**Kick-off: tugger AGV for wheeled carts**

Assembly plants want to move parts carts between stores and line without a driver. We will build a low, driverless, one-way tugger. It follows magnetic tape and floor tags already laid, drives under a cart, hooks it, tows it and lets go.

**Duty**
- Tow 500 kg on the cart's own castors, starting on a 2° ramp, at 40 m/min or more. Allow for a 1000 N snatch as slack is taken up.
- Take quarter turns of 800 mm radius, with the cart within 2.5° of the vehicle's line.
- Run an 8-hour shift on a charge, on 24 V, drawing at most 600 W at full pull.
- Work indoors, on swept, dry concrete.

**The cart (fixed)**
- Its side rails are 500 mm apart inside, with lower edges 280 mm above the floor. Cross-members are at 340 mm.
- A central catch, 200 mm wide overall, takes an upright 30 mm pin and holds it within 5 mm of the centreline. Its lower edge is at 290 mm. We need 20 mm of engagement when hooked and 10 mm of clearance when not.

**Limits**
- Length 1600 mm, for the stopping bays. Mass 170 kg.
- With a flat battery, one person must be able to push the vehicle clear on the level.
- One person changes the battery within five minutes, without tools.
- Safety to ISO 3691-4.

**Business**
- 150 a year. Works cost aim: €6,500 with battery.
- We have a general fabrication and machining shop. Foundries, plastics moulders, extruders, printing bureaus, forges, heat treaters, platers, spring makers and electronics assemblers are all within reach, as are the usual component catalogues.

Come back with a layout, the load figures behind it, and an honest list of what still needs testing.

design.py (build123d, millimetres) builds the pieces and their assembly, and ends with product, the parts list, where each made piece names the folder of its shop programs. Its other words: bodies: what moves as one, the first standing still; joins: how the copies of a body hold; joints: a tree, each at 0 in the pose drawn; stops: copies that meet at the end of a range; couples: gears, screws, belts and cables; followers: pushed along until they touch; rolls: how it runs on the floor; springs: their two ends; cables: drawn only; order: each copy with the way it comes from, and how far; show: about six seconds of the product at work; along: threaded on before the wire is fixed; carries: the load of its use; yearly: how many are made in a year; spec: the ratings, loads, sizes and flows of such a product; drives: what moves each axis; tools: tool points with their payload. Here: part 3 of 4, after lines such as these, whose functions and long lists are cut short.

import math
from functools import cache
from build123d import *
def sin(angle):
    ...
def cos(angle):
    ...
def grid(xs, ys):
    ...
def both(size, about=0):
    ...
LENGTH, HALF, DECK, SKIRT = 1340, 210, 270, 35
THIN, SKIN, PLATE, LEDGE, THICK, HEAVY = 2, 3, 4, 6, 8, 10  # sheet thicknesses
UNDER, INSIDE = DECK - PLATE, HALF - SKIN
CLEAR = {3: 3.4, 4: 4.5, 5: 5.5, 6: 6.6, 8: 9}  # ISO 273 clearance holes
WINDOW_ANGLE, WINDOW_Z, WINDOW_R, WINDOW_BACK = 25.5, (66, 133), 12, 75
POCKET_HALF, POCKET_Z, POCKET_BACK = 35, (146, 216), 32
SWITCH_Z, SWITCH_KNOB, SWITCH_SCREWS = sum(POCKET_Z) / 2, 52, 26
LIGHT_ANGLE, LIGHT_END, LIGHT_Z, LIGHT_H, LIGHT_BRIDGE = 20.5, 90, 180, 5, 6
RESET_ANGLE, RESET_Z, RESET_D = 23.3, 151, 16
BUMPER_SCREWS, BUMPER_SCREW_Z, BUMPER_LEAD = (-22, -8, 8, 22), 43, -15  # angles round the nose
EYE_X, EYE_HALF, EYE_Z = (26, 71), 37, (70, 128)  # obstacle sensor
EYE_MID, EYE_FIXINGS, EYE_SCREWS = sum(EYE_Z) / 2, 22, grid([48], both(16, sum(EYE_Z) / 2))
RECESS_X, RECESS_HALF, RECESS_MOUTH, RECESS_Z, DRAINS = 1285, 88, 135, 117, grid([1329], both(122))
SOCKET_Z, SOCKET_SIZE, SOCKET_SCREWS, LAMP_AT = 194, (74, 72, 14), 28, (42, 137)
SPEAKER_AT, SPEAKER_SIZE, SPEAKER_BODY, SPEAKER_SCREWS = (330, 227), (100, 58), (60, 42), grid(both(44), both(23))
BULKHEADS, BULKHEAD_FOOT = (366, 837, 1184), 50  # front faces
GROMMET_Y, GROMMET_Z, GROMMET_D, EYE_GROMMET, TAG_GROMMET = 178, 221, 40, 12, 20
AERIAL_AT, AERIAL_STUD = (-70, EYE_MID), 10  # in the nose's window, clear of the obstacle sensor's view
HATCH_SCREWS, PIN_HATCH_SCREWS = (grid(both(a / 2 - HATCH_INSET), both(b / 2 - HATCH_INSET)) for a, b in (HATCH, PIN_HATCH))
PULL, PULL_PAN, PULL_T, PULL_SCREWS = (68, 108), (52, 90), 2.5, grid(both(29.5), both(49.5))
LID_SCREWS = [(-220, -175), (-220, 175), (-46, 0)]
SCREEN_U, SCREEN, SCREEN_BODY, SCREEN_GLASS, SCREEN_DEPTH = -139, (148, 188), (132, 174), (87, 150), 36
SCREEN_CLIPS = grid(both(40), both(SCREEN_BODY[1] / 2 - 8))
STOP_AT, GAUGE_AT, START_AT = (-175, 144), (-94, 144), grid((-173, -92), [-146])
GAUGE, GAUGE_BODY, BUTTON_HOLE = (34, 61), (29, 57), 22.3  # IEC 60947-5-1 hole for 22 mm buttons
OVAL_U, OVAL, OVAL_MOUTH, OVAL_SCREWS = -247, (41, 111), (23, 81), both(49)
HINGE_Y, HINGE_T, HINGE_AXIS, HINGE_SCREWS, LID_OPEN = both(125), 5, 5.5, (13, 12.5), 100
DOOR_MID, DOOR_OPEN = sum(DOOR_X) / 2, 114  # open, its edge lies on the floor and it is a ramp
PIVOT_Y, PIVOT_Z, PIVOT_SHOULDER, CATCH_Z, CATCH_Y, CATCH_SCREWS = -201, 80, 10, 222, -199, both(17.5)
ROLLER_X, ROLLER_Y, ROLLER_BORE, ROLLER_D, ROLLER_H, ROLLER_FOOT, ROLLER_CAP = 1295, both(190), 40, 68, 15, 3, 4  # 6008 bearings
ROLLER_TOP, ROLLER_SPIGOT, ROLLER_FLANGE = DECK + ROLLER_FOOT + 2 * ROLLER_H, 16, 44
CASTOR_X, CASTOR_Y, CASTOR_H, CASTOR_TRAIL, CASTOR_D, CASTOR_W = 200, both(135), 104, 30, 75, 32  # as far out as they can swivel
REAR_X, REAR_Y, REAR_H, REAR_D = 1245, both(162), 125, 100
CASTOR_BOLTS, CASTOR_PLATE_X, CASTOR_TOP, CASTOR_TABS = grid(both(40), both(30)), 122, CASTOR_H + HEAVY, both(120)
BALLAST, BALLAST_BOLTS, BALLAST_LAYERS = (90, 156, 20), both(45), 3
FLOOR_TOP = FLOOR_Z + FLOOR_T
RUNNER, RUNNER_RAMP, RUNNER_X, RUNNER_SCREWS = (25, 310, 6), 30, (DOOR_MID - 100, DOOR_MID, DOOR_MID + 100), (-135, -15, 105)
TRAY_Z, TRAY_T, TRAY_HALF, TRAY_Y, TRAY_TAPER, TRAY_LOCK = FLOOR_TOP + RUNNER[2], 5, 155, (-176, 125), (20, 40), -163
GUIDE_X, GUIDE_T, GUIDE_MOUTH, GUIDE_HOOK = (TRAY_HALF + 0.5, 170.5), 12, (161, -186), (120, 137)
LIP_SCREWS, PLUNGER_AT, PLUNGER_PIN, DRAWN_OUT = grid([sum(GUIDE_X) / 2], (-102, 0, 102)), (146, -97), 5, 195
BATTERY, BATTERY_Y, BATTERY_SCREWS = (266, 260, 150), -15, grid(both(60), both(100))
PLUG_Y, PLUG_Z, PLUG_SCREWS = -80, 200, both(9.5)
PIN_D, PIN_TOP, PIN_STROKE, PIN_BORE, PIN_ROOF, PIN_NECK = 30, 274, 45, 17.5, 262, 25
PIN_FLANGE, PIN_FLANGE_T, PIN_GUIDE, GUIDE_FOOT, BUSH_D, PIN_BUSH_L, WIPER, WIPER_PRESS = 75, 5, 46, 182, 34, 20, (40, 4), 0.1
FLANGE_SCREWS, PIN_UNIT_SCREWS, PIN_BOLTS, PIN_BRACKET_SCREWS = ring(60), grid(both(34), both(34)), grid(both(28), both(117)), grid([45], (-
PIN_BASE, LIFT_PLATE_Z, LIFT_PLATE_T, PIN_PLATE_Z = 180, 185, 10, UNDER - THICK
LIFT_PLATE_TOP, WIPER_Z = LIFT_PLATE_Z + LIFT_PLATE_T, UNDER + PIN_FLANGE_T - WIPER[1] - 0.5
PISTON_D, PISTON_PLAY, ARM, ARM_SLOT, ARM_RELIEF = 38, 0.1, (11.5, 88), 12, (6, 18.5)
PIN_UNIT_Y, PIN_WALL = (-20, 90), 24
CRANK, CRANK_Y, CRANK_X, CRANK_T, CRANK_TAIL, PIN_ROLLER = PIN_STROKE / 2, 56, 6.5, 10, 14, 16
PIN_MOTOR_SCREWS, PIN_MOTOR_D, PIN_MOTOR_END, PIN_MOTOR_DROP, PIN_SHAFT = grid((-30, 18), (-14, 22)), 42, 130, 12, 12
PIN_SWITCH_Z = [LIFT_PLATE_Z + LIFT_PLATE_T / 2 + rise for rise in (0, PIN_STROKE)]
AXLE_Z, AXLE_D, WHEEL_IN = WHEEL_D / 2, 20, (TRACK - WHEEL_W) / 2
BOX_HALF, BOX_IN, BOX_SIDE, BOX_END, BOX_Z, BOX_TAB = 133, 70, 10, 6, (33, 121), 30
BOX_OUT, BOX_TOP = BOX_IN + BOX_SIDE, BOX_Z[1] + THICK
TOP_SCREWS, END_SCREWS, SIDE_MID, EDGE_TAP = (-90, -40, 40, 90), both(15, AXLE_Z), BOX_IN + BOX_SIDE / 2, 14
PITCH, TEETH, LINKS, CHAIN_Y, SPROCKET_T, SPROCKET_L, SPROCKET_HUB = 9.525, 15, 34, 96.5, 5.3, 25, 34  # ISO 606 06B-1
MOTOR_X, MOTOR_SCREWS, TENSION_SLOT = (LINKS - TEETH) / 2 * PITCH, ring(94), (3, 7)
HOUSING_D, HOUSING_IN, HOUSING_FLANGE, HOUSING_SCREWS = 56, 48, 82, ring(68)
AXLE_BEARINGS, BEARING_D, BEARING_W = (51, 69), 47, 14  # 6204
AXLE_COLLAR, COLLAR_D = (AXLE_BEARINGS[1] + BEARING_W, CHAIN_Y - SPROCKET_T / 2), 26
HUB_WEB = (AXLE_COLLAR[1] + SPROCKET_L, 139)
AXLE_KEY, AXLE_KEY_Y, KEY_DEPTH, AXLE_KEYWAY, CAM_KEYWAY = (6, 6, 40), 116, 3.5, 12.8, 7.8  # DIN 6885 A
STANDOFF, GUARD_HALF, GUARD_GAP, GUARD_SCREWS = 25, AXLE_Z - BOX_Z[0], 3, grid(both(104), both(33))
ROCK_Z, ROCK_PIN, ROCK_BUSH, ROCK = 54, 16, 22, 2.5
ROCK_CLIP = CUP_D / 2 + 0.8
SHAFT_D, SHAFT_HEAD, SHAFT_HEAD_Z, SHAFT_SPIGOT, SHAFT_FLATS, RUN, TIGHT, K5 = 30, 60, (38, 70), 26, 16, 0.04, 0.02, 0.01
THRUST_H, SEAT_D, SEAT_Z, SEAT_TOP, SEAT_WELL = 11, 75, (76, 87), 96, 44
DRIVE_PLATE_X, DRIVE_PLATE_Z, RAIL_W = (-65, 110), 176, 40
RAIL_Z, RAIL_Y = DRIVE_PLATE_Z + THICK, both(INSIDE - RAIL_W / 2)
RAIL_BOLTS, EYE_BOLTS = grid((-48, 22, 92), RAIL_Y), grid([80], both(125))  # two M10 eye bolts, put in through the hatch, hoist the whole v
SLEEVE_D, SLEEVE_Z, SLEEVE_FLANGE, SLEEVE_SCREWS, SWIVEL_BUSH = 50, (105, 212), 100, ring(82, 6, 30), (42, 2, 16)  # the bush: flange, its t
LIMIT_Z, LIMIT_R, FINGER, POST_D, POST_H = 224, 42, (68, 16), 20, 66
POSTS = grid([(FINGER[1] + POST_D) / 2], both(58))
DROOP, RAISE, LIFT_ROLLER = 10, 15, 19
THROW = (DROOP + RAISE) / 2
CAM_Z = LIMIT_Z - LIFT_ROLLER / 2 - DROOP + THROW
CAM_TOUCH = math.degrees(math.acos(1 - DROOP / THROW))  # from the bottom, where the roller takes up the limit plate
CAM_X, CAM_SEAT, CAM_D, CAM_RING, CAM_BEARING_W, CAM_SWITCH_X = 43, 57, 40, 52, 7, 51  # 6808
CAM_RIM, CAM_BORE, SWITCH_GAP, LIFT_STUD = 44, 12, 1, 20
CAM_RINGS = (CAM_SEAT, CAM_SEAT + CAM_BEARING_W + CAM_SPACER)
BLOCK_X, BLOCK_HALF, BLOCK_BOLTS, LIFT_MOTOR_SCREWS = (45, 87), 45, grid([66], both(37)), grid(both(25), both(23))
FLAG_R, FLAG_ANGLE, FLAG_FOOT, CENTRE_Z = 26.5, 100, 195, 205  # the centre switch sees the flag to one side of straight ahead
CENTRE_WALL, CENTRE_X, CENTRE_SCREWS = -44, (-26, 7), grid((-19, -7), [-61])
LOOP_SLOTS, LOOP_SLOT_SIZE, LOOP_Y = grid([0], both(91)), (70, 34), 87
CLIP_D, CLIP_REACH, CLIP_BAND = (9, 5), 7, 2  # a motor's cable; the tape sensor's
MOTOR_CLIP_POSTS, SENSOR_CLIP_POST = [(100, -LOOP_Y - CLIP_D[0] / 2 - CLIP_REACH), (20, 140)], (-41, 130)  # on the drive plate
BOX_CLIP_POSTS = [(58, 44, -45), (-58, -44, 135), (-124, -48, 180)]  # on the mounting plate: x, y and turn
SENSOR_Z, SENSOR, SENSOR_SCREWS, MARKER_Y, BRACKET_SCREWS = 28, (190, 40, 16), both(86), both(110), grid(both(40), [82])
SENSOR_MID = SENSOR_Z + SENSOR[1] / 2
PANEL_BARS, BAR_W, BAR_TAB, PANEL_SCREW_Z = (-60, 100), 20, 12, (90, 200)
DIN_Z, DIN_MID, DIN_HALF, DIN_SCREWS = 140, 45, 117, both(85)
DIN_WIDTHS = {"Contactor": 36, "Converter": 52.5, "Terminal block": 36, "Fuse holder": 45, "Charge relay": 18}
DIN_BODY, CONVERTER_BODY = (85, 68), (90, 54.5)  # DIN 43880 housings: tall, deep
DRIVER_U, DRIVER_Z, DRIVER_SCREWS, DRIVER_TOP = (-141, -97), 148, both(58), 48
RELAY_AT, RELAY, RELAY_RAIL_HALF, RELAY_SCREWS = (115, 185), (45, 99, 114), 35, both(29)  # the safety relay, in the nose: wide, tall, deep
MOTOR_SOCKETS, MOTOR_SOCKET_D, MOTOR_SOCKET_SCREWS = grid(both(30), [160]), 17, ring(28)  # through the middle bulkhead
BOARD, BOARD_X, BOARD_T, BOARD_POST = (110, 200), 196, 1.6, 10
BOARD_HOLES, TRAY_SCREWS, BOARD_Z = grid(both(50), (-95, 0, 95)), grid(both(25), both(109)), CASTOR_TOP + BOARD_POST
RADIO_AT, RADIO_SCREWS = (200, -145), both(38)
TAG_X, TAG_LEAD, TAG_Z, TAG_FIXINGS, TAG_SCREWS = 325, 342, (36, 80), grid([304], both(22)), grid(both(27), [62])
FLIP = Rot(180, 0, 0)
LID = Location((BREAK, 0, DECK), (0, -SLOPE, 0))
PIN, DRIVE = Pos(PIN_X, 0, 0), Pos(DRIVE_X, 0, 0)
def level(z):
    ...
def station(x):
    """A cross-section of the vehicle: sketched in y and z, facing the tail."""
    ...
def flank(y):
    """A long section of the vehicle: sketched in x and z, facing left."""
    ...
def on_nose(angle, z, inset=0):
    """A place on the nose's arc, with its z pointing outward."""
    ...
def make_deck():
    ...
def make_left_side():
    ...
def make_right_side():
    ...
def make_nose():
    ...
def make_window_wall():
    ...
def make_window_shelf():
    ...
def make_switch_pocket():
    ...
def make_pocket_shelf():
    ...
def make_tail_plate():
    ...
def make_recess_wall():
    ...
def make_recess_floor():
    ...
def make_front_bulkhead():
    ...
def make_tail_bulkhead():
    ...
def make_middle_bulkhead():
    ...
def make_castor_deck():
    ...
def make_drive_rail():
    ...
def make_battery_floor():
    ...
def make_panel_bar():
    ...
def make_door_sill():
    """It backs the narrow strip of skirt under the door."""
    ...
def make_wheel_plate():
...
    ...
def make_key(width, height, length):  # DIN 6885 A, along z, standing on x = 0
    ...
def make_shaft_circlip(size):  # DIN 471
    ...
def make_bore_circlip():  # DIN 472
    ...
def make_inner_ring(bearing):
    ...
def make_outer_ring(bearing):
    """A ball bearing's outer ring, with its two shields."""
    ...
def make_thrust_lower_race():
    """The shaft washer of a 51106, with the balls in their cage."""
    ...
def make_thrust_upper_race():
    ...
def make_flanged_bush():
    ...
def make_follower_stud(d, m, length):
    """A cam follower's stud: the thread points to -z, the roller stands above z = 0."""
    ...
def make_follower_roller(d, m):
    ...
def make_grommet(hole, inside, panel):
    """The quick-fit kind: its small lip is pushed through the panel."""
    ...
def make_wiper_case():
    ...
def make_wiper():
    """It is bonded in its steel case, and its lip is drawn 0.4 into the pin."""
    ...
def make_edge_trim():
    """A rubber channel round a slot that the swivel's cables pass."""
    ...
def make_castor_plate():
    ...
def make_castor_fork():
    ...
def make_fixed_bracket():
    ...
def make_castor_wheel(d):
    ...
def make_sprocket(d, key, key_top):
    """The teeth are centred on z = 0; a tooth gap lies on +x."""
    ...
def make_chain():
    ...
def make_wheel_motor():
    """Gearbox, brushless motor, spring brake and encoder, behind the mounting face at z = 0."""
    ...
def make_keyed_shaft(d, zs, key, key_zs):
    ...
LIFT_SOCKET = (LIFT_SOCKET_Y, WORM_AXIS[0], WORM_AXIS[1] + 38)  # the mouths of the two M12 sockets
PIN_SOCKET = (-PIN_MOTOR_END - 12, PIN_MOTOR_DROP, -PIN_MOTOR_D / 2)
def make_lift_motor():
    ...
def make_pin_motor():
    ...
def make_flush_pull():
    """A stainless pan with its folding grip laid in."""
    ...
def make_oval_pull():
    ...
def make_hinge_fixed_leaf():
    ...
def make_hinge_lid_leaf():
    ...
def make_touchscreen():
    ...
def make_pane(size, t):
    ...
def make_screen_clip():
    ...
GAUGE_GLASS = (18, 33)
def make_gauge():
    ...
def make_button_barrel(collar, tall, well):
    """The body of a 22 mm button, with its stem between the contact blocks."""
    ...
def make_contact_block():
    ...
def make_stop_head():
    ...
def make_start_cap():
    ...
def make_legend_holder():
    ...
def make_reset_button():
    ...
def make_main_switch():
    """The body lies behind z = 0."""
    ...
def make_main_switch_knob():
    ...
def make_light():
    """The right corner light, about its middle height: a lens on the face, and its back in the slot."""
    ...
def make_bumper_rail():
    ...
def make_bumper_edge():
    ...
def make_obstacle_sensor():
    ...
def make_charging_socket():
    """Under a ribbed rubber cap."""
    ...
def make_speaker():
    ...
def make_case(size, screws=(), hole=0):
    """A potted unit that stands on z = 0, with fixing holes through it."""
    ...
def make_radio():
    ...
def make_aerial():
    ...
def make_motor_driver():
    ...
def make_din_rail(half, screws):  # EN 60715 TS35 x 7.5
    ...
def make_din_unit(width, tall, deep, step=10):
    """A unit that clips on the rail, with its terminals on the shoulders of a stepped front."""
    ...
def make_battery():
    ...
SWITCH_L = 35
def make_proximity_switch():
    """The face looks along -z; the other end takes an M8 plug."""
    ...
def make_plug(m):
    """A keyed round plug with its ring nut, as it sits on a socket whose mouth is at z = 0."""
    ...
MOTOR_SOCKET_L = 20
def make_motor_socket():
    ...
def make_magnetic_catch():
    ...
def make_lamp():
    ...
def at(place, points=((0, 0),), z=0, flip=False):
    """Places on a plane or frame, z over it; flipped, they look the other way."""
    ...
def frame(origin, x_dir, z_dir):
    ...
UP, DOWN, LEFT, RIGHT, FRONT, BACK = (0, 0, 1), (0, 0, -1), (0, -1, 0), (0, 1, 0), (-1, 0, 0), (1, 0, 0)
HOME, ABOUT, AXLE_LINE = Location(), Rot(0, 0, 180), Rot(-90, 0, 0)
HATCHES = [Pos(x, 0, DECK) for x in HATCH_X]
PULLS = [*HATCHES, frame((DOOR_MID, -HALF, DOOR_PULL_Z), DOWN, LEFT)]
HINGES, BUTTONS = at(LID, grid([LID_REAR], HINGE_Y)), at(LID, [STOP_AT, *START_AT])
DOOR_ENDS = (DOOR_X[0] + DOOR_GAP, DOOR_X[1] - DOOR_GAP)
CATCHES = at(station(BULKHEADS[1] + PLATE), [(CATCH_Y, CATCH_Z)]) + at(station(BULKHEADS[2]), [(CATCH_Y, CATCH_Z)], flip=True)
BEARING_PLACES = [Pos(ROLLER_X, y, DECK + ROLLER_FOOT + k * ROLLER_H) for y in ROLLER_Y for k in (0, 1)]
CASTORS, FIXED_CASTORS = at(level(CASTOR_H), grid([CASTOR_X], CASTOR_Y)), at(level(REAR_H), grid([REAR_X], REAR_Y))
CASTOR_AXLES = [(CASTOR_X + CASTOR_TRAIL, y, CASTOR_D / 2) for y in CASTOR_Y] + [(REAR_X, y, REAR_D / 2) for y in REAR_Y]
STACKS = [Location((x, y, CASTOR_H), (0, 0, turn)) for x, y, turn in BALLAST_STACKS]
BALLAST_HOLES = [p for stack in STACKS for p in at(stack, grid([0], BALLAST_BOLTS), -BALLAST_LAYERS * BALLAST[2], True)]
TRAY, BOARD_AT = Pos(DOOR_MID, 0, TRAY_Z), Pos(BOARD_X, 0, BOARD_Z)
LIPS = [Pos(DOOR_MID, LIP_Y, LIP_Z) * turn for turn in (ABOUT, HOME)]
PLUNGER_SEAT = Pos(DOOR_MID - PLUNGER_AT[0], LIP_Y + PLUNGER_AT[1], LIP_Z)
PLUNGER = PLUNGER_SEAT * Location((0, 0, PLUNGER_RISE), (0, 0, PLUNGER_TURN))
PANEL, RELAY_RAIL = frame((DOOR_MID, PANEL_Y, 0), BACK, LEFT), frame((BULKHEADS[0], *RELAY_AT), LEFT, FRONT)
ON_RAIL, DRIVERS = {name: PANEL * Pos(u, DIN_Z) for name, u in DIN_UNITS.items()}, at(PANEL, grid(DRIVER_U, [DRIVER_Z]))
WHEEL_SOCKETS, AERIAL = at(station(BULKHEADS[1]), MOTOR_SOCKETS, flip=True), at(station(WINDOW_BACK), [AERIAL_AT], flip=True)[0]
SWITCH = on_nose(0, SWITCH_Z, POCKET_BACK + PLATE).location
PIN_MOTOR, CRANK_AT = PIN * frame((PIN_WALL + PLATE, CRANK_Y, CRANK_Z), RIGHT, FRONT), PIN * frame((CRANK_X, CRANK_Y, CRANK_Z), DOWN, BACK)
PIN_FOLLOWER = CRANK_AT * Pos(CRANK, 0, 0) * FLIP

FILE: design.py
LIFT_MOTOR, CAM = DRIVE * frame((BLOCK_X[1], 0, CAM_Z), RIGHT, FRONT), DRIVE * frame((0, 0, CAM_Z), (0, -sin(CAM_TOUCH), cos(CAM_TOUCH)), BACK)
LIFT_FOLLOWER = CAM * Pos(-THROW, 0, CAM_X) * FLIP
SWITCH_SEATS = [  # the axis that each proximity switch looks at, and how far from it its face and its nut stand: pin down and up, unit down and up, swivel centre
    *[(PIN * frame((0, 0, z), BACK, LEFT), (PISTON_D + SWITCH_GAP) / 2, PIN_GUIDE / 2) for z in PIN_SWITCH_Z],
    *[(DRIVE * frame((CAM_SWITCH_X, 0, CAM_Z), BACK, way), CAM_RIM / 2 + SWITCH_GAP, BLOCK_HALF) for way in (LEFT, RIGHT)],
    (DRIVE * frame((0, 0, CENTRE_Z), BACK, LEFT), FLAG_R + SKIN + SWITCH_GAP, SKIN - CENTRE_WALL),
]
SWITCH_PLUGS = [axis * Pos(0, 0, face + SWITCH_L) for axis, face, _ in SWITCH_SEATS]
MOTOR_PLUGS = [PIN_MOTOR * Location(PIN_SOCKET, (0, -90, 0)), LIFT_MOTOR * Pos(LIFT_SOCKET)]
WHEEL_PLUGS = [socket * Pos(0, 0, MOTOR_SOCKET_L) for socket in WHEEL_SOCKETS]
SIDES = [DRIVE, DRIVE * ABOUT]  # right, left
ROCK_ENDS = [side * Location((0, 0, ROCK_Z), (0, 90, 0)) for side in SIDES]
LINES = [side * Pos(0, 0, AXLE_Z) * AXLE_LINE for side in SIDES]
AXLES, MOTORS = [line * Rot(0, 0, 90) for line in LINES], [line * Pos(MOTOR_X, 0, BOX_IN) for line in LINES]
SPROCKETS = [axle * Pos(0, 0, CHAIN_Y) for axle in AXLES] + [line * Pos(MOTOR_X, 0, CHAIN_Y) * Rot(0, 0, -90) * FLIP for line in LINES]
BOX_CLIPS = [DRIVE * Location((x, y, BOX_TOP), (0, 0, turn)) for x, y, turn in BOX_CLIP_POSTS]
MOTOR_CLIPS, SENSOR_CLIPS = at(DRIVE, MOTOR_CLIP_POSTS, RAIL_Z + STANDOFF) + BOX_CLIPS[:2], [DRIVE * Location((*SENSOR_CLIP_POST, RAIL_Z), (0, 0, 90)), BOX_CLIPS[2]]
SET_SCREW = Location((SPROCKET_HUB / 2 + 0.5, 0, SPROCKET_L / 2), (0, 90, 0))
SENSOR_FACE = DRIVE * frame((-BOX_HALF - BOX_END - PLATE, 0, SENSOR_MID), LEFT, FRONT)
MARKER, MARKER_SCREWS, TAG, PLUG = (16, 24, 12), grid([0], both(7)), (70, 44, 26), (48, 35, 16)
TAG_HOLES, PLUG_HOLES = [(y, z - sum(TAG_Z) / 2) for y, z in TAG_SCREWS], grid([-2], PLUG_SCREWS)
TAG_AT, PLUG_AT = at(station(TAG_X), [(0, sum(TAG_Z) / 2)])[0], at(station(BULKHEADS[2]), grid(both(PLUG[0] / 2, PLUG_Y), [PLUG_Z]), flip=True)

if __name__ == "__main__":
    screw = make_screw
    assembly = Compound(children=[
        HOME * make_deck(),  # Deck-1
        HOME * make_left_side(),  # Left side-1
        HOME * make_right_side(),  # Right side-1
        HOME * make_nose(),  # Nose-1
        HOME * make_window_wall(),  # Window wall-1
        *[Pos(0, 0, z) * make_window_shelf() for z in (WINDOW_Z[0] - SKIN, WINDOW_Z[1])],  # Window shelf
        HOME * make_switch_pocket(),  # Switch pocket-1
        *[Pos(0, 0, z) * make_pocket_shelf() for z in (POCKET_Z[0] - SKIN, POCKET_Z[1])],  # Pocket shelf
        HOME * make_tail_plate(),  # Tail plate-1
        HOME * make_recess_wall(),  # Recess wall-1
        HOME * make_recess_floor(),  # Recess floor-1
        HOME * make_front_bulkhead(),  # Front bulkhead-1
        Pos(BULKHEADS[1], 0, 0) * make_middle_bulkhead(),  # Middle bulkhead-1
        Pos(BULKHEADS[2], 0, 0) * make_tail_bulkhead(),  # Tail bulkhead-1
        HOME * make_castor_deck(),  # Castor deck-1
        *[Pos(0, y, 0) * make_drive_rail() for y in RAIL_Y],  # Drive rail
        HOME * make_battery_floor(),  # Battery floor-1
        *[Pos(DOOR_MID + u, 0, 0) * make_panel_bar() for u in PANEL_BARS],  # Panel bar
        HOME * make_door_sill(),  # Door sill-1
        *[Pos(0, 0, REAR_H + THICK / 2) * turn * make_wheel_plate() for turn in (FLIP, HOME)],  # Wheel plate
        *[Pos(0, 0, UNDER - THICK / 2) * turn * make_roller_block() for turn in (FLIP, HOME)],  # Roller block
        *[Pos(0, 0, UNDER - LEDGE / 2) * turn * make_hatch_ledge() for turn in (FLIP, HOME)],  # Hatch ledge
        *[Pos(0, 0, PIN_PLATE_Z - THICK / 2) * turn * make_pin_ledge() for turn in (FLIP, HOME)],  # Pin ledge
        LID * make_lid_frame(),  # Lid frame-1
        *[p * make_grommet(GROMMET_D, 32, PLATE) for x, ys in zip(BULKHEADS, (both(GROMMET_Y), [GROMMET_Y], [GROMMET_Y])) for p in at(station(x), grid(ys, [GROMMET_Z]))],  # Grommet
        station(WINDOW_BACK).location * Pos(0, EYE_MID) * make_grommet(EYE_GROMMET, 8, SKIN),  # Sensor grommet-1
        Pos(TAG_LEAD, 0, CASTOR_H) * make_grommet(TAG_GROMMET, 15, HEAVY),  # Tag grommet-1

        *[p * make_hatch() for p in HATCHES],  # Hatch
        *[p * screw("ISO10642 M5x10") for hatch in HATCHES for p in at(hatch, HATCH_SCREWS)],  # Hatch screw
        *[p * screw("ISO10642 M5x10") for p in at(PIN, PIN_HATCH_SCREWS + PIN_UNIT_SCREWS, DECK)],  # Hatch screw
        *[p * make_flush_pull() for p in PULLS],  # Flush pull
        *[p * screw("ISO10642 M3x6") for pull in PULLS for p in at(pull, PULL_SCREWS, PULL_T)],  # Pull screw
        HOME * make_door(),  # Door-1
        *[Pos(x, PIVOT_Y, PIVOT_Z) * make_door_lug() for x in (DOOR_ENDS[0], DOOR_ENDS[1] - THICK)],  # Door lug
        *[frame((x + PIVOT_SHOULDER * way[0], PIVOT_Y, PIVOT_Z), UP, way) * make_shoulder_screw(6, PIVOT_SHOULDER, 5, 9.5, 10, 4.5) for x, way in zip(DOOR_ENDS, (FRONT, BACK))],  # Pivot screw
        *[p * make_magnetic_catch() for p in CATCHES],  # Magnetic catch
        *[p * screw("ISO4762 M3x6") for catch in CATCHES for p in at(catch, grid([0], CATCH_SCREWS), 3)],  # Catch screw
        *[Pos(ROLLER_X, y, DECK) * make_roller_post() for y in ROLLER_Y],  # Roller post
        *[p * make_inner_ring("6008") for p in BEARING_PLACES],  # Roller inner ring
        *[p * make_outer_ring("6008") for p in BEARING_PLACES],  # Roller outer ring
        *[Pos(ROLLER_X, y, ROLLER_TOP) * make_roller_cap() for y in ROLLER_Y],  # Roller cap
        *[Pos(ROLLER_X, y, ROLLER_TOP + ROLLER_CAP) * screw("ISO10642 M8x50") for y in ROLLER_Y],  # Roller screw

        LID * make_lid(),  # Lid-1
        *[p * screw("ISO10642 M5x10") for p in at(LID, LID_SCREWS)],  # Lid screw
        *[p * make_hinge_fixed_leaf() for p in HINGES],  # Hinge fixed leaf
        *[p * make_hinge_lid_leaf() for p in HINGES],  # Hinge lid leaf
        *[p * screw("ISO10642 M4x10") for u in both(HINGE_SCREWS[0]) for hinge in HINGES for p in at(hinge, grid([u], both(HINGE_SCREWS[1])), HINGE_T)],  # Hinge screw
        LID * Pos(SCREEN_U, 0, 0) * make_touchscreen(),  # Touchscreen-1
        LID * Pos(SCREEN_U, 0, 5.5) * make_pane(SCREEN_GLASS, 1),  # Screen glass-1
        *[LID * Pos(SCREEN_U + u, v, 0) * (HOME if v > 0 else ABOUT) * make_screen_clip() for u, v in SCREEN_CLIPS],  # Screen clip
        *[p * screw("ISO4762 M4x10") for p in at(LID * Pos(SCREEN_U, 0, 0), SCREEN_CLIPS, -SCREEN_DEPTH - 2, True)],  # Clip screw
        LID * Pos(*GAUGE_AT) * make_gauge(),  # Battery gauge-1
        LID * Pos(*GAUGE_AT) * Pos(0, 3, 2) * make_pane(GAUGE_GLASS, 1),  # Gauge glass-1
        BUTTONS[0] * make_ring(BUTTON_HOLE, 60, 1),  # Stop disc-1
        BUTTONS[0] * Pos(0, 0, 1) * make_button_barrel(29.5, 9, 18.2),  # Stop barrel-1
        BUTTONS[0] * Pos(0, 0, 1) * make_stop_head(),  # Stop head-1
        *[p * make_legend_holder() for p in BUTTONS[1:]],  # Legend holder
        *[p * Pos(0, 0, 1) * make_button_barrel(29.5, 11, 22.8) for p in BUTTONS[1:]],  # Start barrel
        *[p * Pos(0, 0, 1) * make_start_cap() for p in BUTTONS[1:]],  # Start cap
        *[p * Pos(0, 0, -PLATE - 5) * make_ring(22, 29, 5) for p in BUTTONS],  # Button nut
        *[p * Pos(0, 0, 1) * make_contact_block() for p in BUTTONS],  # Contact block
        LID * Pos(OVAL_U, 0, 0) * make_oval_pull(),  # Oval pull-1
        *[p * screw("ISO10642 M3x8") for p in at(LID, grid([OVAL_U], OVAL_SCREWS), 3)],  # Oval pull screw

        SWITCH * make_main_switch(),  # Main switch-1
        SWITCH * make_main_switch_knob(),  # Main switch knob-1
        *[p * screw("ISO4762 M4x10") for p in at(SWITCH, grid(both(SWITCH_SCREWS), both(SWITCH_SCREWS)), -6, True)],  # Switch screw
        *[on_nose(angle, RESET_Z).location * make_reset_button() for angle in both(RESET_ANGLE)],  # Reset button
        *[on_nose(angle, RESET_Z, SKIN + 4.15).location * make_nut(RESET_D, 19, 4) for angle in both(RESET_ANGLE)],  # Reset nut
        *[Pos(0, 0, LIGHT_Z) * turn * make_light() for turn in (FLIP, HOME)],  # Corner light
        HOME * make_bumper_rail(),  # Bumper rail-1
        HOME * make_bumper_edge(),  # Bumper edge-1
        *[on_nose(angle, BUMPER_SCREW_Z, SKIN + 0.02).location * FLIP * screw("ISO4762 M5x10") for angle in BUMPER_SCREWS],  # Bumper screw
        HOME * make_obstacle_sensor(),  # Obstacle sensor-1
        HOME * make_sensor_cradle(),  # Sensor cradle-1
        *[p * screw("ISO7380 M4x10") for y in both(EYE_HALF + SKIN) for p in at(flank(y), EYE_SCREWS, flip=y > 0)],  # Sensor screw
        *[p * screw("ISO4762 M3x6") for p in at(station(WINDOW_BACK + SKIN), grid(both(EYE_FIXINGS), [EYE_MID]))],  # Cradle screw
        station(RECESS_X).location * Pos(0, SOCKET_Z, 0) * make_charging_socket(),  # Charging socket-1
        *[p * screw("ISO4762 M4x12") for p in at(station(RECESS_X - SKIN), grid(both(SOCKET_SCREWS), both(SOCKET_SCREWS, SOCKET_Z)), flip=True)],  # Socket screw
        station(RECESS_X).location * Pos(*LAMP_AT) * make_lamp(),  # Charge lamp-1
        flank(-HALF).location * Pos(*SPEAKER_AT) * make_speaker(),  # Speaker-1
        *[p * screw("ISO10642 M3x6") for p in at(flank(-HALF).location * Pos(*SPEAKER_AT), SPEAKER_SCREWS, 2.5)],  # Speaker screw

        *[p * make_castor_plate() for p in CASTORS],  # Castor plate
        *[p * make_castor_fork() for p in CASTORS],  # Castor fork
        *[Pos(axle) * AXLE_LINE * make_castor_wheel(CASTOR_D) for axle in CASTOR_AXLES[:2]],  # Castor wheel
        *[p * make_fixed_bracket() for p in FIXED_CASTORS],  # Rear bracket
        *[Pos(axle) * AXLE_LINE * make_castor_wheel(REAR_D) for axle in CASTOR_AXLES[2:]],  # Rear wheel
        *[p * screw("ISO4017 M8x12") for castors, t in ((CASTORS, 3), (FIXED_CASTORS, 2.5)) for castor in castors for p in at(castor, CASTOR_BOLTS, -t, True)],  # Castor bolt

        *[stack * Pos(0, 0, -k * BALLAST[2]) * make_ballast_plate() for k in range(BALLAST_LAYERS) for stack in STACKS],  # Ballast plate
        *[p * make_ring(8.4, 16, 1.6) for p in BALLAST_HOLES],  # Ballast washer
        *[p * Pos(0, 0, 1.6) * screw("ISO4762 M8x70") for p in BALLAST_HOLES],  # Front ballast bolt
        *[Pos(x, 0, TRAY_Z) * make_runner() for x in RUNNER_X],  # Runner
        *[p * screw("ISO10642 M4x12") for p in at(level(TRAY_Z), grid(RUNNER_X, RUNNER_SCREWS))],  # Runner screw
        *[Pos(DOOR_MID, 0, FLOOR_TOP + GUIDE_T / 2) * turn * make_tray_guide() for turn in (Rot(0, 180, 0), HOME)],  # Tray guide
        *[p * make_tray_lip() for p in LIPS],  # Tray lip
        *[p * screw("ISO4762 M5x25") for lip in LIPS for p in at(lip, LIP_SCREWS, PLATE)],  # Lip screw
        PLUNGER * make_stop_plunger(),  # Stop plunger-1
        PLUNGER * make_stop_plunger_pin(),  # Stop plunger pin-1
        PLUNGER_SEAT * Pos(0, 0, PLATE) * Rot(0, 0, 90) * make_nut(10, 16, 5),  # Plunger nut-1
        TRAY * make_battery_tray(),  # Battery tray-1
        TRAY * Pos(0, BATTERY_Y, TRAY_T) * make_battery(),  # Battery-1
        *[p * screw("ISO10642 M6x12") for p in at(TRAY * Pos(0, BATTERY_Y), BATTERY_SCREWS, flip=True)],  # Battery screw
        TRAY * Pos(0, TRAY_LOCK, TRAY_T) * make_star_knob(),  # Star knob-1
        PLUG_AT[0] * make_case(PLUG),  # Battery plug-1
        PLUG_AT[1] * make_case(PLUG, PLUG_HOLES, CLEAR[3]),  # Battery socket-1
        *[p * screw("ISO4762 M3x20") for p in at(PLUG_AT[1], PLUG_HOLES, PLUG[2])],  # Plug screw

        PANEL * make_electrical_plate(),  # Electrical plate-1
        *[p * screw("ISO4762 M4x10") for p in at(PANEL, grid(PANEL_BARS, PANEL_SCREW_Z))],  # Panel screw
        PANEL * Pos(DIN_MID, DIN_Z) * make_din_rail(DIN_HALF, DIN_SCREWS),  # DIN rail-1
        RELAY_RAIL * make_din_rail(RELAY_RAIL_HALF, RELAY_SCREWS),  # Relay rail-1
        *[p * screw("ISO7380 M4x6") for p in at(PANEL * Pos(DIN_MID, DIN_Z), grid(DIN_SCREWS, [0]), 1) + at(RELAY_RAIL, grid(RELAY_SCREWS, [0]), 1)],  # Rail screw
        RELAY_RAIL * make_din_unit(*RELAY, step=0),  # Safety relay-1
        *[ON_RAIL[f"Contactor-{k}"] * make_din_unit(DIN_WIDTHS["Contactor"], *DIN_BODY) for k in (1, 2)],  # Contactor
        ON_RAIL["Converter-1"] * make_din_unit(DIN_WIDTHS["Converter"], *CONVERTER_BODY),  # Converter-1
        ON_RAIL["Terminal block-1"] * make_din_unit(DIN_WIDTHS["Terminal block"], *DIN_BODY),  # Terminal block-1
        ON_RAIL["Fuse holder-1"] * make_din_unit(DIN_WIDTHS["Fuse holder"], *DIN_BODY),  # Fuse holder-1
        ON_RAIL["Charge relay-1"] * make_din_unit(DIN_WIDTHS["Charge relay"], *DIN_BODY),  # Charge relay-1
        *[p * make_motor_driver() for p in DRIVERS],  # Motor driver
        *[p * screw("ISO4762 M4x8") for driver in DRIVERS for p in at(driver, grid([0], DRIVER_SCREWS), 3)],  # Driver screw
        *[p * make_motor_socket() for p in WHEEL_SOCKETS],  # Wheel motor socket
        *[p * screw("ISO4762 M3x6") for socket in WHEEL_SOCKETS for p in at(socket, MOTOR_SOCKET_SCREWS, 3)],  # Motor socket screw
        *[p * make_plug(MOTOR_SOCKET_D) for p in WHEEL_PLUGS],  # Wheel motor plug
        *[p * make_plug(12) for p in MOTOR_PLUGS],  # Motor plug
        *[p * make_plug(8) for p in SWITCH_PLUGS],  # Switch plug
        Pos(BOARD_X, 0, CASTOR_TOP) * make_control_tray(),  # Control tray-1
        *[p * make_ring(3, 4.2, BOARD_POST) for p in at(BOARD_AT, BOARD_HOLES, -BOARD_POST)],  # Board standoff
        BOARD_AT * make_controller_board(),  # Controller board-1
        *[p * screw("ISO4762 M3x6") for p in at(BOARD_AT, BOARD_HOLES, BOARD_T)],  # Board screw
        Pos(*RADIO_AT, CASTOR_TOP) * make_radio(),  # Radio-1
        AERIAL * make_aerial(),  # Aerial-1
        AERIAL * Pos(0, 0, -SKIN - 5) * make_nut(AERIAL_STUD, 16, 5),  # Aerial nut-1
        *[p * screw("ISO4762 M4x8") for p in at(Pos(BOARD_X, 0, CASTOR_TOP), TRAY_SCREWS, THIN) + at(Pos(*RADIO_AT, CASTOR_TOP), grid(RADIO_SCREWS, [0]), 2)],  # Tray screw
        HOME * make_tag_bracket(),  # Tag bracket-1
        *[p * screw("ISO4762 M4x10") for p in at(level(CASTOR_H - PLATE), TAG_FIXINGS, flip=True)],  # Tag bracket screw
        TAG_AT * make_case(TAG, TAG_HOLES, CLEAR[4]),  # Tag reader-1
        *[p * screw("ISO4762 M4x30") for p in at(TAG_AT, TAG_HOLES, TAG[2])],  # Tag reader screw

        PIN * Pos(0, 0, DECK) * make_pin_hatch(),  # Pin hatch-1
        PIN * make_pin_plate(),  # Pin plate-1
        PIN * make_pin_flange(),  # Pin flange-1
        *[p * screw("ISO10642 M8x16") for p in at(PIN, PIN_BOLTS, UNDER)],  # Pin plate bolt
        *[p * screw("ISO10642 M5x12") for p in at(PIN, FLANGE_SCREWS, UNDER + PIN_FLANGE_T) + at(PIN, PIN_BRACKET_SCREWS, UNDER)],  # Pin plate screw
        PIN * Pos(0, 0, WIPER_Z - PIN_BUSH_L) * make_ring(PIN_D, BUSH_D, PIN_BUSH_L),  # Pin bush-1
        PIN * Pos(0, 0, WIPER_Z) * make_wiper_case(),  # Wiper case-1
        PIN * Pos(0, 0, WIPER_Z) * make_wiper(),  # Pin wiper-1
        PIN * make_tow_pin(),  # Tow pin-1
        PIN * make_lift_plate(),  # Lift plate-1
        PIN * Pos(0, 0, LIFT_PLATE_Z) * FLIP * make_shaft_circlip(PIN_NECK),  # Pin circlip-1
        PIN * make_pin_bracket(),  # Pin bracket-1
        PIN * Pos(0, 0, PIN_BASE) * make_spring_rod(),  # Spring rod-1
        PIN * Pos(0, 0, PIN_BASE - PLATE) * FLIP * screw("ISO10642 M5x12"),  # Rod foot screw-1
        PIN * Pos(0, 0, PIN_BASE) * make_pin_spring(),  # Pin spring-1
        PIN_MOTOR * make_pin_motor(),  # Pin motor-1
        PIN_MOTOR * Rot(0, 0, 90) * make_keyed_shaft(PIN_SHAFT, (-20, PIN_WALL + PLATE - CRANK_X), 4, (7, 21)),  # Pin motor shaft-1
        *[p * screw("ISO10642 M4x10") for p in at(PIN_MOTOR, PIN_MOTOR_SCREWS, PLATE)],  # Pin motor screw
        CRANK_AT * make_crank(),  # Crank-1
        CRANK_AT * Location((-CRANK_TAIL, 0, CRANK_T / 2), (0, -90, 0)) * screw("ISO4026 M4x8"),  # Crank set screw-1
        PIN_FOLLOWER * make_follower_stud(PIN_ROLLER, 6, 16),  # Pin follower stud-1
        PIN_FOLLOWER * make_follower_roller(PIN_ROLLER, 6),  # Pin follower roller-1
        CRANK_AT * Pos(CRANK, 0, CRANK_T) * make_nut(6, 10, 5.2),  # Follower nut-1
        *[axis * Pos(0, 0, face) * make_proximity_switch() for axis, face, _ in SWITCH_SEATS],  # End switch
        *[axis * Pos(0, 0, nut) * make_nut(8, 13, 4) for axis, _, nut in SWITCH_SEATS],  # End switch nut

        DRIVE * make_drive_plate(),  # Drive plate-1
        *[p * screw("ISO4762 M8x16") for p in at(DRIVE, RAIL_BOLTS, DRIVE_PLATE_Z, True)],  # Drive plate bolt
        *[p * make_edge_trim() for p in at(DRIVE, LOOP_SLOTS, DRIVE_PLATE_Z)],  # Edge trim
        DRIVE * make_switch_bracket(),  # Switch bracket-1
        *[p * screw("ISO4762 M4x8") for p in at(DRIVE, CENTRE_SCREWS, RAIL_Z + SKIN)],  # Switch bracket screw
        DRIVE * make_guide_sleeve(),  # Guide sleeve-1
        *[p * screw("ISO4762 M6x16") for p in at(DRIVE, SLEEVE_SCREWS, DRIVE_PLATE_Z - THICK, True)],  # Sleeve screw
        *[DRIVE * Pos(0, 0, z) * turn * make_flanged_bush() for z, turn in zip(SLEEVE_Z, (FLIP, HOME))],  # Swivel bush
        *[p * make_stop_post() for p in at(DRIVE, POSTS, RAIL_Z)],  # Stop post
        DRIVE * make_cam_block(),  # Cam block-1
        *[p * screw("ISO10642 M8x20") for p in at(DRIVE, POSTS + BLOCK_BOLTS, DRIVE_PLATE_Z, True)],  # Post bolt
        LIFT_MOTOR * make_lift_motor(),  # Lift motor-1
        CAM * Pos(0, 0, BLOCK_X[1]) * FLIP * make_keyed_shaft(CAM_BORE, (-20, 30), 4, (6, 26)),  # Lift motor shaft-1
        *[p * screw("ISO4762 M5x50") for p in at(LIFT_MOTOR, LIFT_MOTOR_SCREWS, BLOCK_X[1] - BLOCK_X[0])],  # Lift motor screw
        CAM * make_cam_disc(),  # Cam disc-1
        *[CAM * Pos(0, 0, z) * make_inner_ring("6808") for z in CAM_RINGS],  # Cam inner ring
        *[CAM * Pos(0, 0, z) * make_outer_ring("6808") for z in CAM_RINGS],  # Cam outer ring
        CAM * Pos(0, 0, CAM_RINGS[1] + CAM_BEARING_W) * make_shaft_circlip(CAM_D),  # Cam circlip-1
        *[CAM * Pos(0, 0, z + CAM_BEARING_W) * make_cam_spacer() for z in CAM_RINGS],  # Cam spacer
        LIFT_FOLLOWER * make_follower_stud(LIFT_ROLLER, 8, LIFT_STUD),  # Lift follower stud-1
        LIFT_FOLLOWER * make_follower_roller(LIFT_ROLLER, 8),  # Lift follower roller-1
        DRIVE * make_main_shaft(),  # Main shaft-1
        DRIVE * make_limit_plate(),  # Limit plate-1
        DRIVE * make_swivel_flag(),  # Swivel flag-1
        DRIVE * Pos(0, 0, LIMIT_Z + THICK) * make_ring(8.4, 30, 5),  # Shaft washer-1
        DRIVE * Pos(0, 0, LIMIT_Z + THICK + 5) * screw("ISO4762 M8x20"),  # Shaft screw-1
        DRIVE * Pos(0, 0, SHAFT_HEAD_Z[1]) * make_thrust_lower_race(),  # Thrust lower race-1
        DRIVE * Pos(0, 0, SHAFT_HEAD_Z[1]) * make_thrust_upper_race(),  # Thrust upper race-1
        DRIVE * make_spring_seat(),  # Spring seat-1
        DRIVE * Pos(0, 0, SEAT_Z[1]) * make_drive_spring(),  # Drive spring-1
        DRIVE * make_mounting_plate(),  # Mounting plate-1
        DRIVE * make_cup(),  # Cup-1
        *[p * make_rock_bush() for p in ROCK_ENDS],  # Rock bush
        ROCK_ENDS[0] * make_rock_pin(),  # Rock pin-1
        *[p * Pos(0, 0, ROCK_CLIP) * make_shaft_circlip(ROCK_PIN) for p in ROCK_ENDS],  # Rock circlip
        *[side * make_box_side() for side in SIDES],  # Box side
        *[side * make_wheel_fence() for side in SIDES],  # Wheel fence
        *[p * screw("ISO7380 M5x20") for p in at(DRIVE, grid(TOP_SCREWS, both(SIDE_MID)), BOX_TOP + THIN)],  # Box top screw
        *[side * make_box_end() for side in SIDES],  # Box end
        *[p * screw("ISO10642 M5x16") for side in SIDES for p in at(side * station(BOX_HALF + BOX_END).location, grid(both(SIDE_MID), END_SCREWS))],  # Box end screw
        DRIVE * make_sensor_bar(),  # Sensor bar-1
        *[p * screw("ISO4762 M5x10") for p in at(SENSOR_FACE, [(y, z - SENSOR_MID) for y, z in BRACKET_SCREWS])],  # Sensor bar screw
        SENSOR_FACE * make_case(SENSOR, grid(SENSOR_SCREWS, [0]), CLEAR[4]),  # Tape sensor-1
        *[p * screw("ISO4762 M4x20") for p in at(SENSOR_FACE, grid(SENSOR_SCREWS, [0]), SENSOR[2])],  # Tape sensor screw
        *[p * make_case(MARKER, MARKER_SCREWS, CLEAR[3]) for p in at(SENSOR_FACE, grid(MARKER_Y, [0]))],  # Marker sensor
        *[p * screw("ISO4762 M3x16") for marker in at(SENSOR_FACE, grid(MARKER_Y, [0])) for p in at(marker, MARKER_SCREWS, MARKER[2])],  # Marker screw
        *[line * make_axle_housing() for line in LINES],  # Axle housing
        *[p * screw("ISO10642 M5x16") for line in LINES for p in at(line, HOUSING_SCREWS, BOX_OUT + THICK)],  # Housing screw
        *[line * Pos(0, 0, z) * make_inner_ring("6204") for line in LINES for z in AXLE_BEARINGS],  # Axle inner ring
        *[line * Pos(0, 0, z) * make_outer_ring("6204") for line in LINES for z in AXLE_BEARINGS],  # Axle outer ring
        *[line * make_bearing_spacer() for line in LINES],  # Bearing spacer
        *[line * Pos(0, 0, AXLE_COLLAR[0]) * make_bore_circlip() for line in LINES],  # Housing circlip
        *[axle * make_axle() for axle in AXLES],  # Axle
        *[axle * Pos(0, 0, z) * turn * make_shaft_circlip(AXLE_D) for z, turn in ((AXLE_BEARINGS[0], FLIP), (HUB_WEB[1], HOME)) for axle in AXLES],  # Axle circlip
        *[axle * Pos(AXLE_D / 2 - KEY_DEPTH, 0, AXLE_KEY_Y) * make_key(*AXLE_KEY) for axle in AXLES],  # Axle key
        *[p * make_sprocket(AXLE_D, AXLE_KEY[0], AXLE_KEYWAY) for p in SPROCKETS[:2]],  # Axle sprocket
        *[p * SET_SCREW * screw("ISO4026 M5x5") for p in SPROCKETS[:2]],  # Axle set screw
        *[axle * make_wheel_hub() for axle in AXLES],  # Wheel hub
        *[axle * make_tread() for axle in AXLES],  # Tread
        *[p * make_wheel_motor() for p in MOTORS],  # Wheel motor
        *[p * Rot(0, 0, -90) * make_keyed_shaft(15, (-20, 30), 5, (7, 27)) for p in MOTORS],  # Wheel motor shaft
        *[p * make_ring(6.4, 12, 1.6) for motor in MOTORS for p in at(motor, MOTOR_SCREWS, BOX_SIDE)],  # Motor washer
        *[p * screw("ISO4017 M6x20") for motor in MOTORS for p in at(motor, MOTOR_SCREWS, BOX_SIDE + 1.6)],  # Motor screw
        *[p * make_sprocket(15, 5, 9.8) for p in SPROCKETS[2:]],  # Motor sprocket
        *[p * SET_SCREW * screw("ISO4026 M5x8") for p in SPROCKETS[2:]],  # Motor set screw
        *[line * Pos(0, 0, CHAIN_Y) * make_chain() for line in LINES],  # Chain
        *[p * make_standoff(STANDOFF, 10) for p in [p for line in LINES for p in at(line, GUARD_SCREWS, BOX_OUT)] + at(DRIVE, MOTOR_CLIP_POSTS, RAIL_Z)],  # Long standoff
        *[line * turn * make_chain_guard() for line in LINES for turn in (HOME, ABOUT)],  # Chain guard
        *[p * screw("ISO7380 M4x8") for line in LINES for p in at(line, GUARD_SCREWS, BOX_OUT + STANDOFF + THIN)],  # Guard screw
        *[p * make_cable_clip(CLIP_D[0]) for p in MOTOR_CLIPS],  # Motor cable clip
        *[p * make_cable_clip(CLIP_D[1]) for p in SENSOR_CLIPS],  # Sensor cable clip
        *[p * Pos(0, 0, CLIP_BAND) * screw("ISO4762 M4x8") for p in MOTOR_CLIPS + SENSOR_CLIPS],  # Cable clip screw
    ])


# ---------------------------------------------------------------- what it is made of
YELLOW, BLACK, ZINC = "#f3d117 paint", "#0c0c0d paint", "zinc steel"
STEEL, GALVANISED, FREE_CUTTING, ALUMINIUM = "mild steel S235", "galvanised steel DX51D", "free-cutting steel 11SMnPb30", "aluminium 6061-T6"
PITCHES = {3: 0.5, 4: 0.7, 5: 0.8, 6: 1, 8: 1.25, 10: 1.5}


def many(name, last, first=1):
    return [f"{name}-{k}" for k in range(first, last + 1)]


def one(*names, copy=1):
    return [f"{name}-{copy}" for name in names]


def xyz(place, *point):
    return [round(v, 3) for v in (place * Pos(*point)).position]


def threads(m, zs, points=((0, 0),), plane=Plane.XY, pitch=None, male=False):
    return [{"male": male, "d": m, "pitch": pitch or PITCHES[m], "from": xyz(plane.location, x, y, zs[0]), "to": xyz(plane.location, x, y, zs[1])} for x, y in points]


def bought(name, finish, grams, material="steel", **more):
    return {"bought": name, "finish": finish, "grams": grams, "material": material, **more}


WELDED = ["Deck", "Left side", "Right side", "Nose", "Window wall", "Window shelf", "Switch pocket", "Pocket shelf", "Tail plate", "Recess wall", "Recess floor",
          "Front bulkhead", "Middle bulkhead", "Tail bulkhead", "Castor deck", "Drive rail", "Battery floor", "Wheel plate", "Roller block", "Hatch ledge", "Pin ledge",
          "Lid frame", "Door sill", "Panel bar", "Door", "Door lug"]
MADE = [
    (STEEL, YELLOW, WELDED),
    (STEEL, BLACK, ["Hatch", "Pin hatch", "Lid", "Ballast plate", "Chain guard"]),
    (STEEL, ZINC, ["Pin plate", "Pin bracket", "Crank", "Drive plate", "Limit plate", "Swivel flag", "Mounting plate", "Cup", "Box side", "Tray lip"]),
    (GALVANISED, ZINC, ["Sensor cradle", "Control tray", "Wheel fence", "Switch bracket"]),
    ("aluminium 5052-H32", "aluminium", ["Tag bracket", "Electrical plate", "Battery tray"]),
    (FREE_CUTTING, ZINC, ["Spring rod", "Stop post", "Spring seat", "Bearing spacer", "Cam spacer", "Guide sleeve", "Axle housing"]),
    ("steel C45", "blackened steel", ["Main shaft", "Axle", "Cam disc"]),
    ("alloy steel 42CrMo4", "blackened steel", ["Rock pin"]),
    ("stainless steel 420", "stainless steel", ["Tow pin"]),
    ("stainless steel 303", "stainless steel", ["Roller post", "Roller cap", "Pin flange"]),
    (ALUMINIUM, "aluminium", ["Cam block", "Box end", "Sensor bar", "Wheel hub"]),
    ("phosphor bronze", "bronze", ["Rock bush", "Lift plate"]),
    ("spring steel", "blackened steel", ["Pin spring", "Drive spring"]),
    ("acetal (POM)", "white plastic", ["Runner", "Tray guide"]),
    ("TPU", "#3a2a22 plastic", ["Tread"]),
    ("FR4", "green plastic", ["Controller board"]),
]
STANDARD = {  # screws in the drive unit, pin unit, castors, rollers and door pivots go in with medium thread locker
    "ISO10642 M3x6": ["Pull screw", "Speaker screw"], "ISO10642 M3x8": ["Oval pull screw"], "ISO10642 M4x10": ["Hinge screw", "Pin motor screw"],
    "ISO10642 M4x12": ["Runner screw"], "ISO10642 M5x10": ["Hatch screw", "Lid screw"], "ISO10642 M5x12": ["Pin plate screw", "Rod foot screw"],
    "ISO10642 M5x16": ["Box end screw", "Housing screw"], "ISO10642 M6x12": ["Battery screw"], "ISO10642 M8x16": ["Pin plate bolt"], "ISO10642 M8x20": ["Post bolt"],
    "ISO10642 M8x50": ["Roller screw"], "ISO4762 M3x6": ["Catch screw", "Board screw", "Cradle screw", "Motor socket screw"], "ISO4762 M3x16": ["Marker screw"], "ISO4762 M3x20": ["Plug screw"],
    "ISO4762 M4x8": ["Tray screw", "Driver screw", "Cable clip screw", "Switch bracket screw"], "ISO4762 M4x10": ["Clip screw", "Switch screw", "Tag bracket screw", "Panel screw"],
    "ISO4762 M4x12": ["Socket screw"], "ISO4762 M4x20": ["Tape sensor screw"], "ISO4762 M4x30": ["Tag reader screw"], "ISO4762 M5x10": ["Bumper screw", "Sensor bar screw"],
    "ISO4762 M5x25": ["Lip screw"], "ISO4762 M5x50": ["Lift motor screw"], "ISO4762 M6x16": ["Sleeve screw"],
    "ISO4017 M6x20": ["Motor screw"],  # a spanner reaches these behind the wheel, to tension the chain
    "ISO4762 M8x16": ["Drive plate bolt"], "ISO4762 M8x20": ["Shaft screw"], "ISO4762 M8x70": ["Front ballast bolt"],
    "ISO7380 M4x6": ["Rail screw"], "ISO7380 M4x8": ["Guard screw"], "ISO7380 M4x10": ["Sensor screw"], "ISO7380 M5x20": ["Box top screw"], "ISO4017 M8x12": ["Castor bolt"],
    "ISO4026 M4x8": ["Crank set screw"], "ISO4026 M5x5": ["Axle set screw"], "ISO4026 M5x8": ["Motor set screw"],
    "ISO4032 M6": ["Follower nut"], "ISO4035 M8x1": ["End switch nut"], "ISO4035 M10x1": ["Plunger nut", "Aerial nut"],
    "ISO7089 M6": ["Motor washer"], "ISO7089 M8": ["Ballast washer"], "STANDOFF M3x10": ["Board standoff"], "BEARING 6204": ["Axle inner ring", "Axle outer ring"],
}
BRIGHT = ("Pull screw", "Oval pull screw", "Roller screw", "Sensor screw")
ROLLER_BEARING, CAM_BEARING, THRUST_BEARING = "stainless ball bearing 6008-ZZ, 40 x 68 x 15", "ball bearing 6808-ZZ, 40 x 52 x 7", "single-direction thrust bearing 51106"
SWIVEL_CASTOR, FIXED_CASTOR = "plate swivel castor 150 kg, PU wheel 75 x 32, 104 high", "plate fixed castor 150 kg, PU wheel 100 x 32, 125 high"
WHEEL_GEAR_MOTOR = "brushless gear motor 24 V 250 W, 30:1, 100 rpm, 20 N m, with spring brake, encoder and hybrid lead, frame 80, shaft 15 mm"
LIFT_GEAR_MOTOR = "two-stage worm gear motor 24 V 45 W, 10 rpm, 16 N m, keyed shaft 12 mm, hexagon socket for hand drive, M12 socket"
PIN_GEAR_MOTOR = "worm gear motor 24 V 80 W short duty, 30 rpm, 9 N m, keyed shaft 12 mm in ball bearings, with park switch, M12 socket"
PIN_CAM_FOLLOWER, LIFT_CAM_FOLLOWER = "cam follower KR16, 16 x 11, stud 6 x 16", "cam follower KR19, 19 x 11, stud 8 x 20"
ROD_WIPER, STOP_PLUNGER = "steel-cased rod wiper 30 x 40 x 4, press-in", "spring plunger M10 x 1 with knob, bevelled 5 mm pin, keyed against turning"
TORQUE_HINGE, PANEL_PC = "torque hinge 40 x 40, 2 N m, stop at 100 degrees", "7 inch touchscreen terminal 24 V 7 W, RS-485"
STOP_BUTTON, START_BUTTON = "emergency stop button 22 mm, 36 mm head, twist release", "push button 22 mm, momentary, flush, green, 1 NO, 24 V"
ISOLATOR, SAFETY_EDGE = "battery main switch 32 V 100 A, rotary", "safety edge 35 x 26 on its rail, 8.2 k end resistor"
GAUGE_UNIT, BATTERY_CONNECTOR = "battery gauge 24 V 0.1 W, snap-in 61 x 34", "battery connector pair SB50, 50 A"
BARREL_THREAD, STUD_THREAD = threads(22, (0, -12), pitch=1.5, male=True), threads(4, (0, -8), male=True)
BOUGHT = {
    "Grommet": bought("quick-fit rubber grommet 32 x 40 x 4", "black rubber", 6, "rubber"),
    "Sensor grommet": bought("quick-fit rubber grommet 8 x 12 x 3", "black rubber", 1, "rubber"),
    "Tag grommet": bought("quick-fit rubber grommet 15 x 20 x 10", "black rubber", 3, "rubber"),
    "Edge trim": bought("rubber slot grommet 70 x 34 x 8", "black rubber", 10, "rubber"),
    "Flush pull": bought("flush pull with sprung folding grip, 108 x 68, stainless", "stainless steel", 150, "stainless steel"),
    "Oval pull": bought("recessed pull 111 x 41 with undercut grip, brushed stainless", "#77797c paint", 55, "stainless steel"),
    "Pivot screw": bought("socket shoulder screw ISO 7379, shoulder 6 x 10", "blackened steel", 6, threads=threads(5, (-10, -19.5), male=True)),
    "Stop plunger": bought(STOP_PLUNGER, "blackened steel", 10, threads=threads(10, (0, 17), pitch=1, male=True)),
    "Stop plunger pin": bought(STOP_PLUNGER, "black plastic", 9),
    "Star knob": bought("star knob 32, M6x20 stud, DIN 6336", "black plastic", 16, "PA6", threads=threads(6, (0, -20), male=True)),
    "Magnetic catch": bought("magnetic catch 46 x 15, 20 N", "black plastic", 14, "PA6"),
    "Roller inner ring": bought(ROLLER_BEARING, "stainless steel", 70, "stainless steel"),
    "Roller outer ring": bought(ROLLER_BEARING, "stainless steel", 122, "stainless steel"),
    "Hinge fixed leaf": bought(TORQUE_HINGE, "black paint", 26, "zinc"),
    "Hinge lid leaf": bought(TORQUE_HINGE, "black paint", 20, "zinc"),
    "Touchscreen": bought(PANEL_PC, "#2c2d30 plastic", 520, "ABS", threads=threads(4, (-SCREEN_DEPTH, 10 - SCREEN_DEPTH), SCREEN_CLIPS)),
    "Screen glass": bought(PANEL_PC, "#a9adb5 plastic", 32, "glass"),
    "Screen clip": bought("panel clip for the 7 inch terminal", ZINC, 14),
    "Battery gauge": bought(GAUGE_UNIT, "#232427 plastic", 20, "ABS"),
    "Gauge glass": bought(GAUGE_UNIT, "#3f5f9c plastic", 1, "acrylic"),
    "Stop disc": bought("emergency stop legend disc 60 mm", "yellow plastic", 3, "ABS"),
    "Stop barrel": bought(STOP_BUTTON, "#d9b520 plastic", 16, "PA6", threads=BARREL_THREAD),
    "Stop head": bought(STOP_BUTTON, "#c8281e plastic", 14, "PA6"),
    "Legend holder": bought("legend holder for a 22 mm button", "black plastic", 3, "ABS"),
    "Start barrel": bought(START_BUTTON, "chrome", 28, "zinc", threads=BARREL_THREAD),
    "Start cap": bought(START_BUTTON, "#0f9a62 plastic", 4, "PC"),
    "Button nut": bought("ring nut M22 x 1.5", "black plastic", 2, "PA6", threads=threads(22, (0, 5), pitch=1.5)),
    "Contact block": bought("clip-on holder with two contact blocks, 24 V 6 A", "dark grey plastic", 26, "PA6"),
    "Main switch": bought(ISOLATOR, "black plastic", 170, "PA6"),
    "Main switch knob": bought(ISOLATOR, "#b5201a plastic", 30, "PA6"),
    "Reset button": bought("push button 16 mm, momentary, 1 NO, 24 V 2 A", "#5a1216 plastic", 10, "PA6", threads=threads(RESET_D, (0, -14), pitch=1, male=True)),
    "Reset nut": bought("panel nut M16 x 1", ZINC, 4, threads=threads(RESET_D, (0, 4), pitch=1)),
    "Corner light": bought("silicone LED light strip 24 V 1.2 W, red", "#ff4a14 plastic", 14, "silicone"),
    "Charge lamp": bought("LED indicator 5 mm, 24 V 0.3 W, press-in", "red plastic", 1, "PC"),
    "Bumper rail": bought(SAFETY_EDGE, "#1a1a1b paint", 210, "aluminium", threads=[t for angle in BUMPER_SCREWS for t in threads(5, (0, 9), plane=on_nose(angle, BUMPER_SCREW_Z))]),
    "Bumper edge": bought(SAFETY_EDGE, "black rubber", 170, "rubber EPDM"),
    "Obstacle sensor": bought("infrared obstacle sensor 24 V 2 W, two zones to 3 m, with two self-tested stop outputs", "black plastic", 220, "ABS",
                              threads=[t for s in (-1, 1) for t in threads(4, (s * EYE_HALF, s * (EYE_HALF - 8)), EYE_SCREWS, Plane.XZ)]),
    "Charging socket": bought("charging socket 30 V 30 A with pilot contact and cap", "#5d5e5c plastic", 140, "PA6", threads=threads(4, (0, 11), grid(both(SOCKET_SCREWS), both(SOCKET_SCREWS)))),
    "Speaker": bought("voice and melody sounder 24 V 3 W, flush", "black plastic", 90, "ABS"),
    "Castor plate": bought(SWIVEL_CASTOR, ZINC, 295),
    "Castor fork": bought(SWIVEL_CASTOR, ZINC, 280),
    "Castor wheel": bought(SWIVEL_CASTOR, "#2b2422 plastic", 150, "PA6"),
    "Rear bracket": bought(FIXED_CASTOR, ZINC, 334),
    "Rear wheel": bought(FIXED_CASTOR, "#2b2422 plastic", 256, "PA6"),
    "Battery": bought("LiFePO4 battery pack 25.6 V 60 Ah with BMS, thermistor and 60 A fuse", "#24456e paint", 15000, threads=threads(6, (0, 10), BATTERY_SCREWS)),
    "Battery plug": bought(BATTERY_CONNECTOR, "red plastic", 35, "PC"),
    "Battery socket": bought(BATTERY_CONNECTOR, "red plastic", 35, "PC"),
    "Long standoff": bought("male-female hexagon standoff M4 x 25 + 8, 7 across flats", ZINC, 8, threads=STUD_THREAD + threads(4, (STANDOFF, STANDOFF - 10))),
    "Motor cable clip": bought("rubber-lined cable clip DIN 3016, 9 x 12", "black rubber", 5),
    "Sensor cable clip": bought("rubber-lined cable clip DIN 3016, 5 x 12", "black rubber", 4),
    "DIN rail": bought("DIN rail TS35 x 7.5, 234 long", ZINC, 78),
    "Relay rail": bought("DIN rail TS35 x 7.5, 70 long", ZINC, 23),
    "Safety relay": bought("configurable safety relay 24 V 4 W, four two-channel inputs (one for a safety edge), monitored reset, four force-guided outputs 10 A, 45 x 99 x 114",
                           "yellow plastic", 350, "PA6"),
    "Converter": bought("DC/DC converter 18-36 V to 24 V 2.5 A, DIN rail, 52.5 x 90 x 54.5", "grey plastic", 215, "PC"),
    "Terminal block": bought("terminal block, 6 ways, 41 A, three ways fused 10 A, 4 A and 1 A, DIN rail", "light grey plastic", 90, "PA6"),
    "Contactor": bought("modular DC contactor 40 A, two poles and a mirror contact, coil 24 V 3 W, DIN rail", "dark grey plastic", 260, "PA6"),
    "Fuse holder": bought("fuse holder with fuses 40 A and 30 A, DIN rail", "white plastic", 130, "PA6"),
    "Charge relay": bought("modular DC contactor 25 A, one pole and two mirror contacts, coil 24 V 2 W, DIN rail", "dark grey plastic", 130, "PA6"),
    "Motor driver": bought("brushless motor driver 24 V 15 A, 30 A peak, RS-485, two-channel safe torque off, brake switched on a feed of its own", "black paint", 400, "aluminium"),

    "Wheel motor socket": bought("hybrid panel socket M17, 3 x 20 A and 9 signal poles, square flange", "chrome", 35, "zinc",
                                 threads=threads(MOTOR_SOCKET_D, (MOTOR_SOCKET_L, 8), pitch=1, male=True)),
    "Wheel motor plug": bought("hybrid plug M17, keyed, 3 x 20 A and 9 signal poles", "chrome", 55, "zinc", threads=threads(MOTOR_SOCKET_D, (-10, 0), pitch=1)),
    "Motor plug": bought("plug M12, T-coded, 4 poles, 12 A", "black plastic", 16, "PA6", threads=threads(12, (-8, 0), pitch=1)),
    "Switch plug": bought("plug M8, keyed, 3 poles", "black plastic", 4, "PA6", threads=threads(8, (-8, 0), pitch=1)),
    "Radio": bought("Wi-Fi serial gateway 24 V 2 W, RS-485, with socket for an outside aerial", "dark grey plastic", 55, "ABS"),
    "Aerial": bought("puck aerial 2.4 GHz, 30 across, M10 x 1 stud, with coaxial lead", "black plastic", 18, "ABS", threads=threads(AERIAL_STUD, (0, -12), pitch=1, male=True)),
    "Tag reader": bought("RFID floor tag reader 24 V 1.5 W, RS-485", "black plastic", 130, "ABS"),
    "Tape sensor": bought("magnetic guide sensor, 16 points, 24 V 1.5 W, RS-485", "black paint", 230, "aluminium"),
    "Marker sensor": bought("magnetic marker switch 24 V 0.3 W", "black plastic", 12, "ABS"),
    "End switch": bought("inductive proximity switch M8 x 1, 24 V 0.2 W, 2 mm on all metals, M8 socket", "chrome", 12, "brass", threads=threads(8, (0, SWITCH_L), pitch=1, male=True)),
    "Pin bush": bought("wrapped composite bush 30 x 34 x 20, PTFE lined", "bronze", 31),
    "Wiper case": bought(ROD_WIPER, "steel", 5),
    "Pin wiper": bought(ROD_WIPER, "black rubber", 1, "rubber NBR"),
    "Swivel bush": bought("flanged composite bush 30 x 34 x 16, flange 42, PTFE lined", "bronze", 31),
    "Pin circlip": bought("shaft circlip DIN 471 25 x 1.2, groove 23.9 x 1.3", "blackened steel", 2, "spring steel", flexible=True),
    "Cam circlip": bought("shaft circlip DIN 471 40 x 1.75, groove 37.5 x 1.85", "blackened steel", 6, "spring steel", flexible=True),
    "Rock circlip": bought("shaft circlip DIN 471 16 x 1, groove 15.2 x 1.1", "blackened steel", 1, "spring steel", flexible=True),
    "Axle circlip": bought("shaft circlip DIN 471 20 x 1.2, groove 19 x 1.3", "blackened steel", 1, "spring steel", flexible=True),
    "Housing circlip": bought("bore circlip DIN 472 47 x 1.75, groove 49.5 x 1.85", "blackened steel", 7, "spring steel", flexible=True),
    "Pin motor": bought(PIN_GEAR_MOTOR, ZINC, 1150, threads=threads(4, (0, -8), PIN_MOTOR_SCREWS) + threads(12, (PIN_SOCKET[0], PIN_SOCKET[0] + 10), [PIN_SOCKET[1:]], Plane.YZ, 1, True)),
    "Pin motor shaft": bought(PIN_GEAR_MOTOR, "steel", 40),
